# Mounting rails for aisle containment

**Who and why**
Data-centre installers enclose hot or cold aisles with roof panels, curtains and doors. They need a pack of mounting rails for the frame, hung from the ceiling or fixed at a door, and trimmed to suit each room.

**Must fit**
- Hanger rods: M12, M10 or 3/8 in. Panel brackets: M8 to M12 bolts.
- Attachments come from below or from either side, decided on site.
- Cabinets 600, 700 and 800 mm wide; fixings must fall alike at every cabinet edge, and across joints between rails.

**Targets**
- At least 5 m of run per pack; no piece over 1.7 m (service lift).
- Pack under 7 kg without packaging.
- Cross-section within 50 mm wide and 40 mm high.
- Hangers up to 1200 mm apart: 200 N downward midway, sag under 5 mm, twice that stress before yield.
- A 250 N sideways push leaves no lasting bend. Closer supports are acceptable there, but not under 600 mm.
- A fixing within 25 mm of any wanted place, with at least 12 mm of fine adjustment.
- Earth bond of 0.1 ohm or less on an uncut rail, without scraping.

**Use**
- Dry, indoor, continuous duty; black to match cabinets.
- Cut with an ordinary saw; replaced with a spanner while the racks run.

**Business**
- 5,000 packs a year.
- Factory cost: €20 a pack or less.
- Maker: a light sheet-metal works. Labour is short, so no joining or fitting. Its deburring drum won't take long parts.

The designer's answer:

**What the frame asks of a rail**

The installer decides on site what hangs where, so every rail should do every job. That points to identical rails, fixable along their whole length, with no left or right hand.

The first case is a load midway between hangers 1200 mm apart. The brief asks for 200 N, so the bending moment is 200 × 1200 / 4 = 60,000 N·mm, and the rail's own weight adds about 1,800. The second case is the 250 N sideways push, which I take together with the 200 N downward.

**Which section**

Attachments come from below and from both sides, so I need three flat faces, and a nut must be reachable behind each. A closed tube has the faces, but its nuts can only be reached from the ends. Its fourth wall would also add about 3 kg to a pack. A channel with 10 mm inward lips would have stronger edges, but with 42 mm between its walls the mouth shrinks to 22 mm, too narrow for the socket of an M12 nut. The lips would also take the pack over 7 kg.

I choose a plain open U, 45 mm wide and 32 mm high. There is 42 mm clear inside, which admits washer and socket. The web has 39 mm of flat between its bends. The 30 mm washer for an M10 rod needs about 34 mm when the rod is hard over in its slot, so it still sits flat.

**Fixings that repeat**

Cabinets of 600, 700 and 800 mm share a 100 mm step, and 50 mm divides it. With 100 mm between slots, a bolt could be more than 40 mm from where it is wanted, so I take 50 mm. The end slots' centres lie half a pitch in, at 25 mm, so the pattern runs on across a butt joint.

One slot size serves all the hardware. Separate M8 and M12 holes would need more punches and would decide for the installer which bolt goes where. M12 wants 13 mm clear (ISO 273, fine). Powder can close a slot by 0.2 mm, so I punch it 13.2 mm wide and 27 mm long. Coated at its thickest, that still lets an M12 bolt slide 26.8 − 12 = 14.8 mm.

The price is paid in washers. A 16 mm washer on M8 can miss the far edge of the slot by 1.4 mm and tip in. Every joint therefore takes washers of at least 24 mm on both sides: ISO 7089 for M12, ISO 7093 for M10 and M8, with the M10 size also serving 3/8 in rod.

The flange rows sit 17 mm above the underside. A centred 24 mm washer then covers from 5 to 29 mm, clear of the bend, which ends at 3 mm, and below the free edge. All three rows line up, so one bolt can cross both flanges, given a spacer to stop it drawing the mouth shut.

**How much steel**

The weakest section runs through three slots at once, and with hangers 1200 mm apart the midpoint falls on one. There the second moment of area is about 12,500 mm⁴. The flange tips are 22.8 mm from the neutral axis, so the section modulus is about 550 mm³. At 200 N the stress is 61,800 / 550 = 112 MPa.

A load hung from one flange also twists the open section. 200 N at the flange face twists with 200 × 22.5 = 4,500 N·mm, which I estimate adds 50 MPa at one flange tip, 162 MPa in all. S235 mild steel yields at 235 MPa, a reserve of 2.1 for a centred load but only 1.45 with the twist. The brief asks for 2, so the strip is S355MC, which yields at 355 MPa and keeps 355 / 162 = 2.2.

I try less. Flanges 25 mm high leave a modulus under 300 mm³, so a centred load alone makes over 206 MPa and the reserve is at most 1.7. A 1.2 mm wall at the full height raises both stresses by at least a quarter, to over 200 MPa with the twist, and leaves a reserve under 1.8. The sideways push also bends the flanges as plates, and there 1.2 mm is only half as stiff as 1.5 mm. A 2 mm wall brings the pack to about 8 kg. So the wall is 1.5 mm.

Aluminium in this section would sag about 8 mm at 200 N, past the limit of 5 mm. It could be made deeper, but the €20 aim favours plain steel strip.

**Length and pack**

Three 2 m rails would not go in the lift; six 1 m rails would mean more joints and hangers. Four rails of 1500 mm give 6 m. That length is 30 whole pitches, and it covers a 1200 mm span with a short overhang at each end. Hung only at its end slots, a rail would span 1450 mm and, loaded at one flange, its reserve would fall to 1.9, so that arrangement takes a third hanger.

**Making 30,000 metres a year**

Four rails in 5,000 packs make 20,000 rails and 1.8 million slots. Punching them singly and folding 40,000 bends on a press brake spends labour the works doesn't have. I judge that this length justifies roll-forming tools, and the cost aim pushes the same way.

Slit strip, 103.6 mm wide, is punched flat by a three-row die and then rolled to shape. This wants one section all along, one slot size and one pitch. It also wants slots clear of the bends: the nearest slot edge is 7.4 mm from a bend, almost five walls. The inside bend radius is one wall, 1.5 mm, which S355MC, a grade for cold forming, bears. The flanges are turned so that the punch burr ends up inside the channel.

A flying shear cuts midway between slots, leaving 11.5 mm of solid metal at each end. The rails are too long for the deburring drum, so their edges are brushed by hand before washing.

Pre-galvanised strip would save the coating step, but it isn't black. Black powder goes on after cutting and covers the sheared edges. It also insulates, so a land of 30 × 40 mm under the web is masked round each end slot. A bonding lug on a toothed washer bites into bare steel there.

**Packing and putting up**

Nothing is joined in the factory, and there are no bought parts in the rails. Four lie side by side at 95 mm centres. Rods, washers and brackets are the installer's.

On site the order is: mark the slots that the brackets need, fit the rods in line with others, each with a nut and washer to clamp the web from above, saw the rails between slots, deburr and touch up the cuts, and hang the rails loosely with the web on a washer and nut. Then level, tighten, bond to earth, and fit the panels last. To replace a rail, its panels are propped or removed, the bond and the nuts under the web are undone, and the rail is lowered into the aisle.

**Check against the brief**

- Run and longest piece: met, 6 m and 1500 mm.
- Mass: met, about 6.1 kg with coating.
- Cross-section: met, 45 × 32 mm.
- Downward load: met for a load centred on the web. At 200 N the sag is about 2.8 mm and the reserve 355 / 112 = 3.2. A load hung from one flange also twists the open section; that is to be tested. I expect a reserve of 2.2 there, which rests on my estimate of the twist. That margin is thin: strip under about 1.4 mm would take the reserve below 2, so the strip must be bought to a close tolerance. The 2.2 also assumes that the load acts at the flange face. The reserve falls to 2 at (355 / 2 − 112) × 22.5 / 50 = 29 mm from the rail's middle, only 7 mm beyond that face. The hanger span for brackets that reach further, and the sag that the twist adds, must be worked out before release.
- Sideways push: to be tested. With supports every 750 mm I estimate about 210 MPa under the combined case. At 1200 mm that grows to about 210 × 1200 / 750 = 336 MPa, too close to the yield of 355 MPa to trust an estimate, so 750 mm is the limit for rails that get pushed, unless the test allows more.
- Fixing position: met, unless a hanger or an earth lug already fills the slot. So brackets get first choice of slots, and hangers take others within the same span limits; an earth lug can move only to the rail's other bare land, if it still has one. The worst place is 25 mm from a slot centre, and sliding an M12 bolt brings that to 17.6 mm.
- Fine adjustment: met, 14.8 mm with M12 and more with thinner bolts.
- Rods, bolts and cabinet widths: met, with the washers named. In a flange slot, an M10 bolt must sit against the slot's upper side, and an M8 bolt no more than 1.5 mm below the centre line, or the washer rides on the bend.
- Earth bond: to be tested. A rail sawn once keeps a land on each part; a middle piece sawn at both ends has none and must be scraped.
- Black: open. The shade and gloss must still be matched to the cabinets, and the two bare earth lands face the aisle until the installer paints what the lug leaves open. The buyer has yet to be asked whether that will do.
- Sawing and spanner-only replacement: met. The saw has 50 − 27 = 23 mm of solid metal between slots, and the nuts that hold a rail up are undone from below.
- Dry, indoor, continuous duty: met. The load is steady, and steel doesn't creep at room temperature.
- Cost: not costed. Plain strip, one die, one section and no joining serve it; hand brushing, masking 40,000 earth lands a year and the stronger steel work against it. Strip, tooling, coating and labour must be priced against the €20 before release.

design.py (build123d, millimetres) builds the pieces and their assembly, and ends with product, the parts list, where each made piece names the folder of its shop programs. Its other words: bodies: what moves as one, the first standing still; order: each copy with the way it comes from, and how far; stands: false if it is held, hung or bolted down; mounted: what a wall, door or bench holds; carries: the load of its use; yearly: how many are made in a year; spec: the ratings, loads, sizes and flows of such a product; tools: tool points with their payload.

FILE: design.py
"""Aisle containment mounting rails: four slotted steel U channels, each bolted to a ceiling or door on its own."""
from build123d import *


# Channel
LENGTH = 1500
WIDTH = 45
HEIGHT = 32
WALL = 1.5
BEND_RADIUS = WALL
COAT_MAX = 0.1  # black powder, at its thickest

# The installer's bolts and hanger rods: M12 on ISO 7089 washers, or M10 and M8 on ISO 7093 large washers
BOLT_HOLE = 13  # clear after coating: M12, ISO 273 fine series
WASHER_MIN = 24  # outside diameter on both sides of a slot; smaller washers and flange nuts tip into it

# Slots: one row in the web and one in each flange, all in line
SLOT_WIDTH = BOLT_HOLE + 2 * COAT_MAX
SLOT_LENGTH = 27
SLOT_PITCH = 50  # the end slots' centres lie half a pitch in, so the rows run on across a butt joint
SLOT_COUNT = LENGTH // SLOT_PITCH
SLOT_HEIGHT = 17  # of the flange rows, above the web's underside

# Earth lands: bare steel under the web, round each end slot, for a bonding lug on a toothed washer
LAND_WIDTH = 30
LAND_LENGTH = 40

# Rating
WORKING_LOAD = 200  # newtons downward, midway between two hangers: under half of what yields the rail, even hung from one flange
HANGER_SPAN = 1200  # at most, so a rail that hangs at its end slots takes a third hanger
BRACED_SPAN = 750  # at most, where the rail also takes 250 N sideways

# Set
RAIL_COUNT = 4
RAIL_SPACING = 95


def make_rail():
    """A U channel along Y, lying on its web with the mouth up."""
    with BuildPart() as rail:
        with BuildSketch(Plane.XZ) as section:
            Rectangle(WIDTH, HEIGHT, align=(Align.CENTER, Align.MIN))
            with Locations((0, WALL)):
                Rectangle(WIDTH - 2 * WALL, HEIGHT, align=(Align.CENTER, Align.MIN), mode=Mode.SUBTRACT)
            outer_corners, inner_corners, _ = section.vertices().group_by(Axis.Y)
            fillet(outer_corners, BEND_RADIUS + WALL)
            fillet(inner_corners, BEND_RADIUS)
        extrude(amount=LENGTH / 2, both=True)

        # Web slots
        with BuildSketch(Plane.XY):
            with GridLocations(0, SLOT_PITCH, 1, SLOT_COUNT):
                SlotOverall(SLOT_LENGTH, SLOT_WIDTH, rotation=90)
        extrude(amount=WALL, mode=Mode.SUBTRACT)

        # Flange slots, through both flanges
        with BuildSketch(Plane.YZ):
            with Locations((0, SLOT_HEIGHT)), GridLocations(SLOT_PITCH, 0, SLOT_COUNT, 1):
                SlotOverall(SLOT_LENGTH, SLOT_WIDTH)
        extrude(amount=WIDTH / 2, both=True, mode=Mode.SUBTRACT)
    return rail.part


if __name__ == "__main__":
    rail = make_rail()
    assembly = Compound(children=[
        *[place * rail for place in GridLocations(RAIL_SPACING, 0, RAIL_COUNT, 1)],  # Rail
    ])

RAILS = [f"Rail-{n + 1}" for n in range(RAIL_COUNT)]

product = {
    "name": "Aisle containment mounting rail set",
    "yearly": 5000,
    "pieces": {"Rail": {"folder": "rail", "material": "steel S355MC", "finish": "black paint"}},
    "bodies": {"rails": RAILS},
    "order": [{"put": [name], "from": [0, 0, 1], "travel": HEIGHT} for name in RAILS],
    "stands": False,
    "mounted": RAILS,
    "carries": [{"on": [name], "newtons": WORKING_LOAD} for name in RAILS],
    "spec": {
        "size": [LENGTH, (RAIL_COUNT - 1) * RAIL_SPACING + WIDTH, HEIGHT],
        "grams": 6000,
        "mates": [["Rail-1", f"holes {SLOT_PITCH}"]],
        "hangers": {"span": HANGER_SPAN, "span_with_side_load": BRACED_SPAN, "washer": WASHER_MIN},
        # With the nuts under its web undone, a rail is lowered off its rods into the aisle
        "swap": {"pull": [0, 0, -1], "grip": "Rail-1", "tools": True},
    },
}
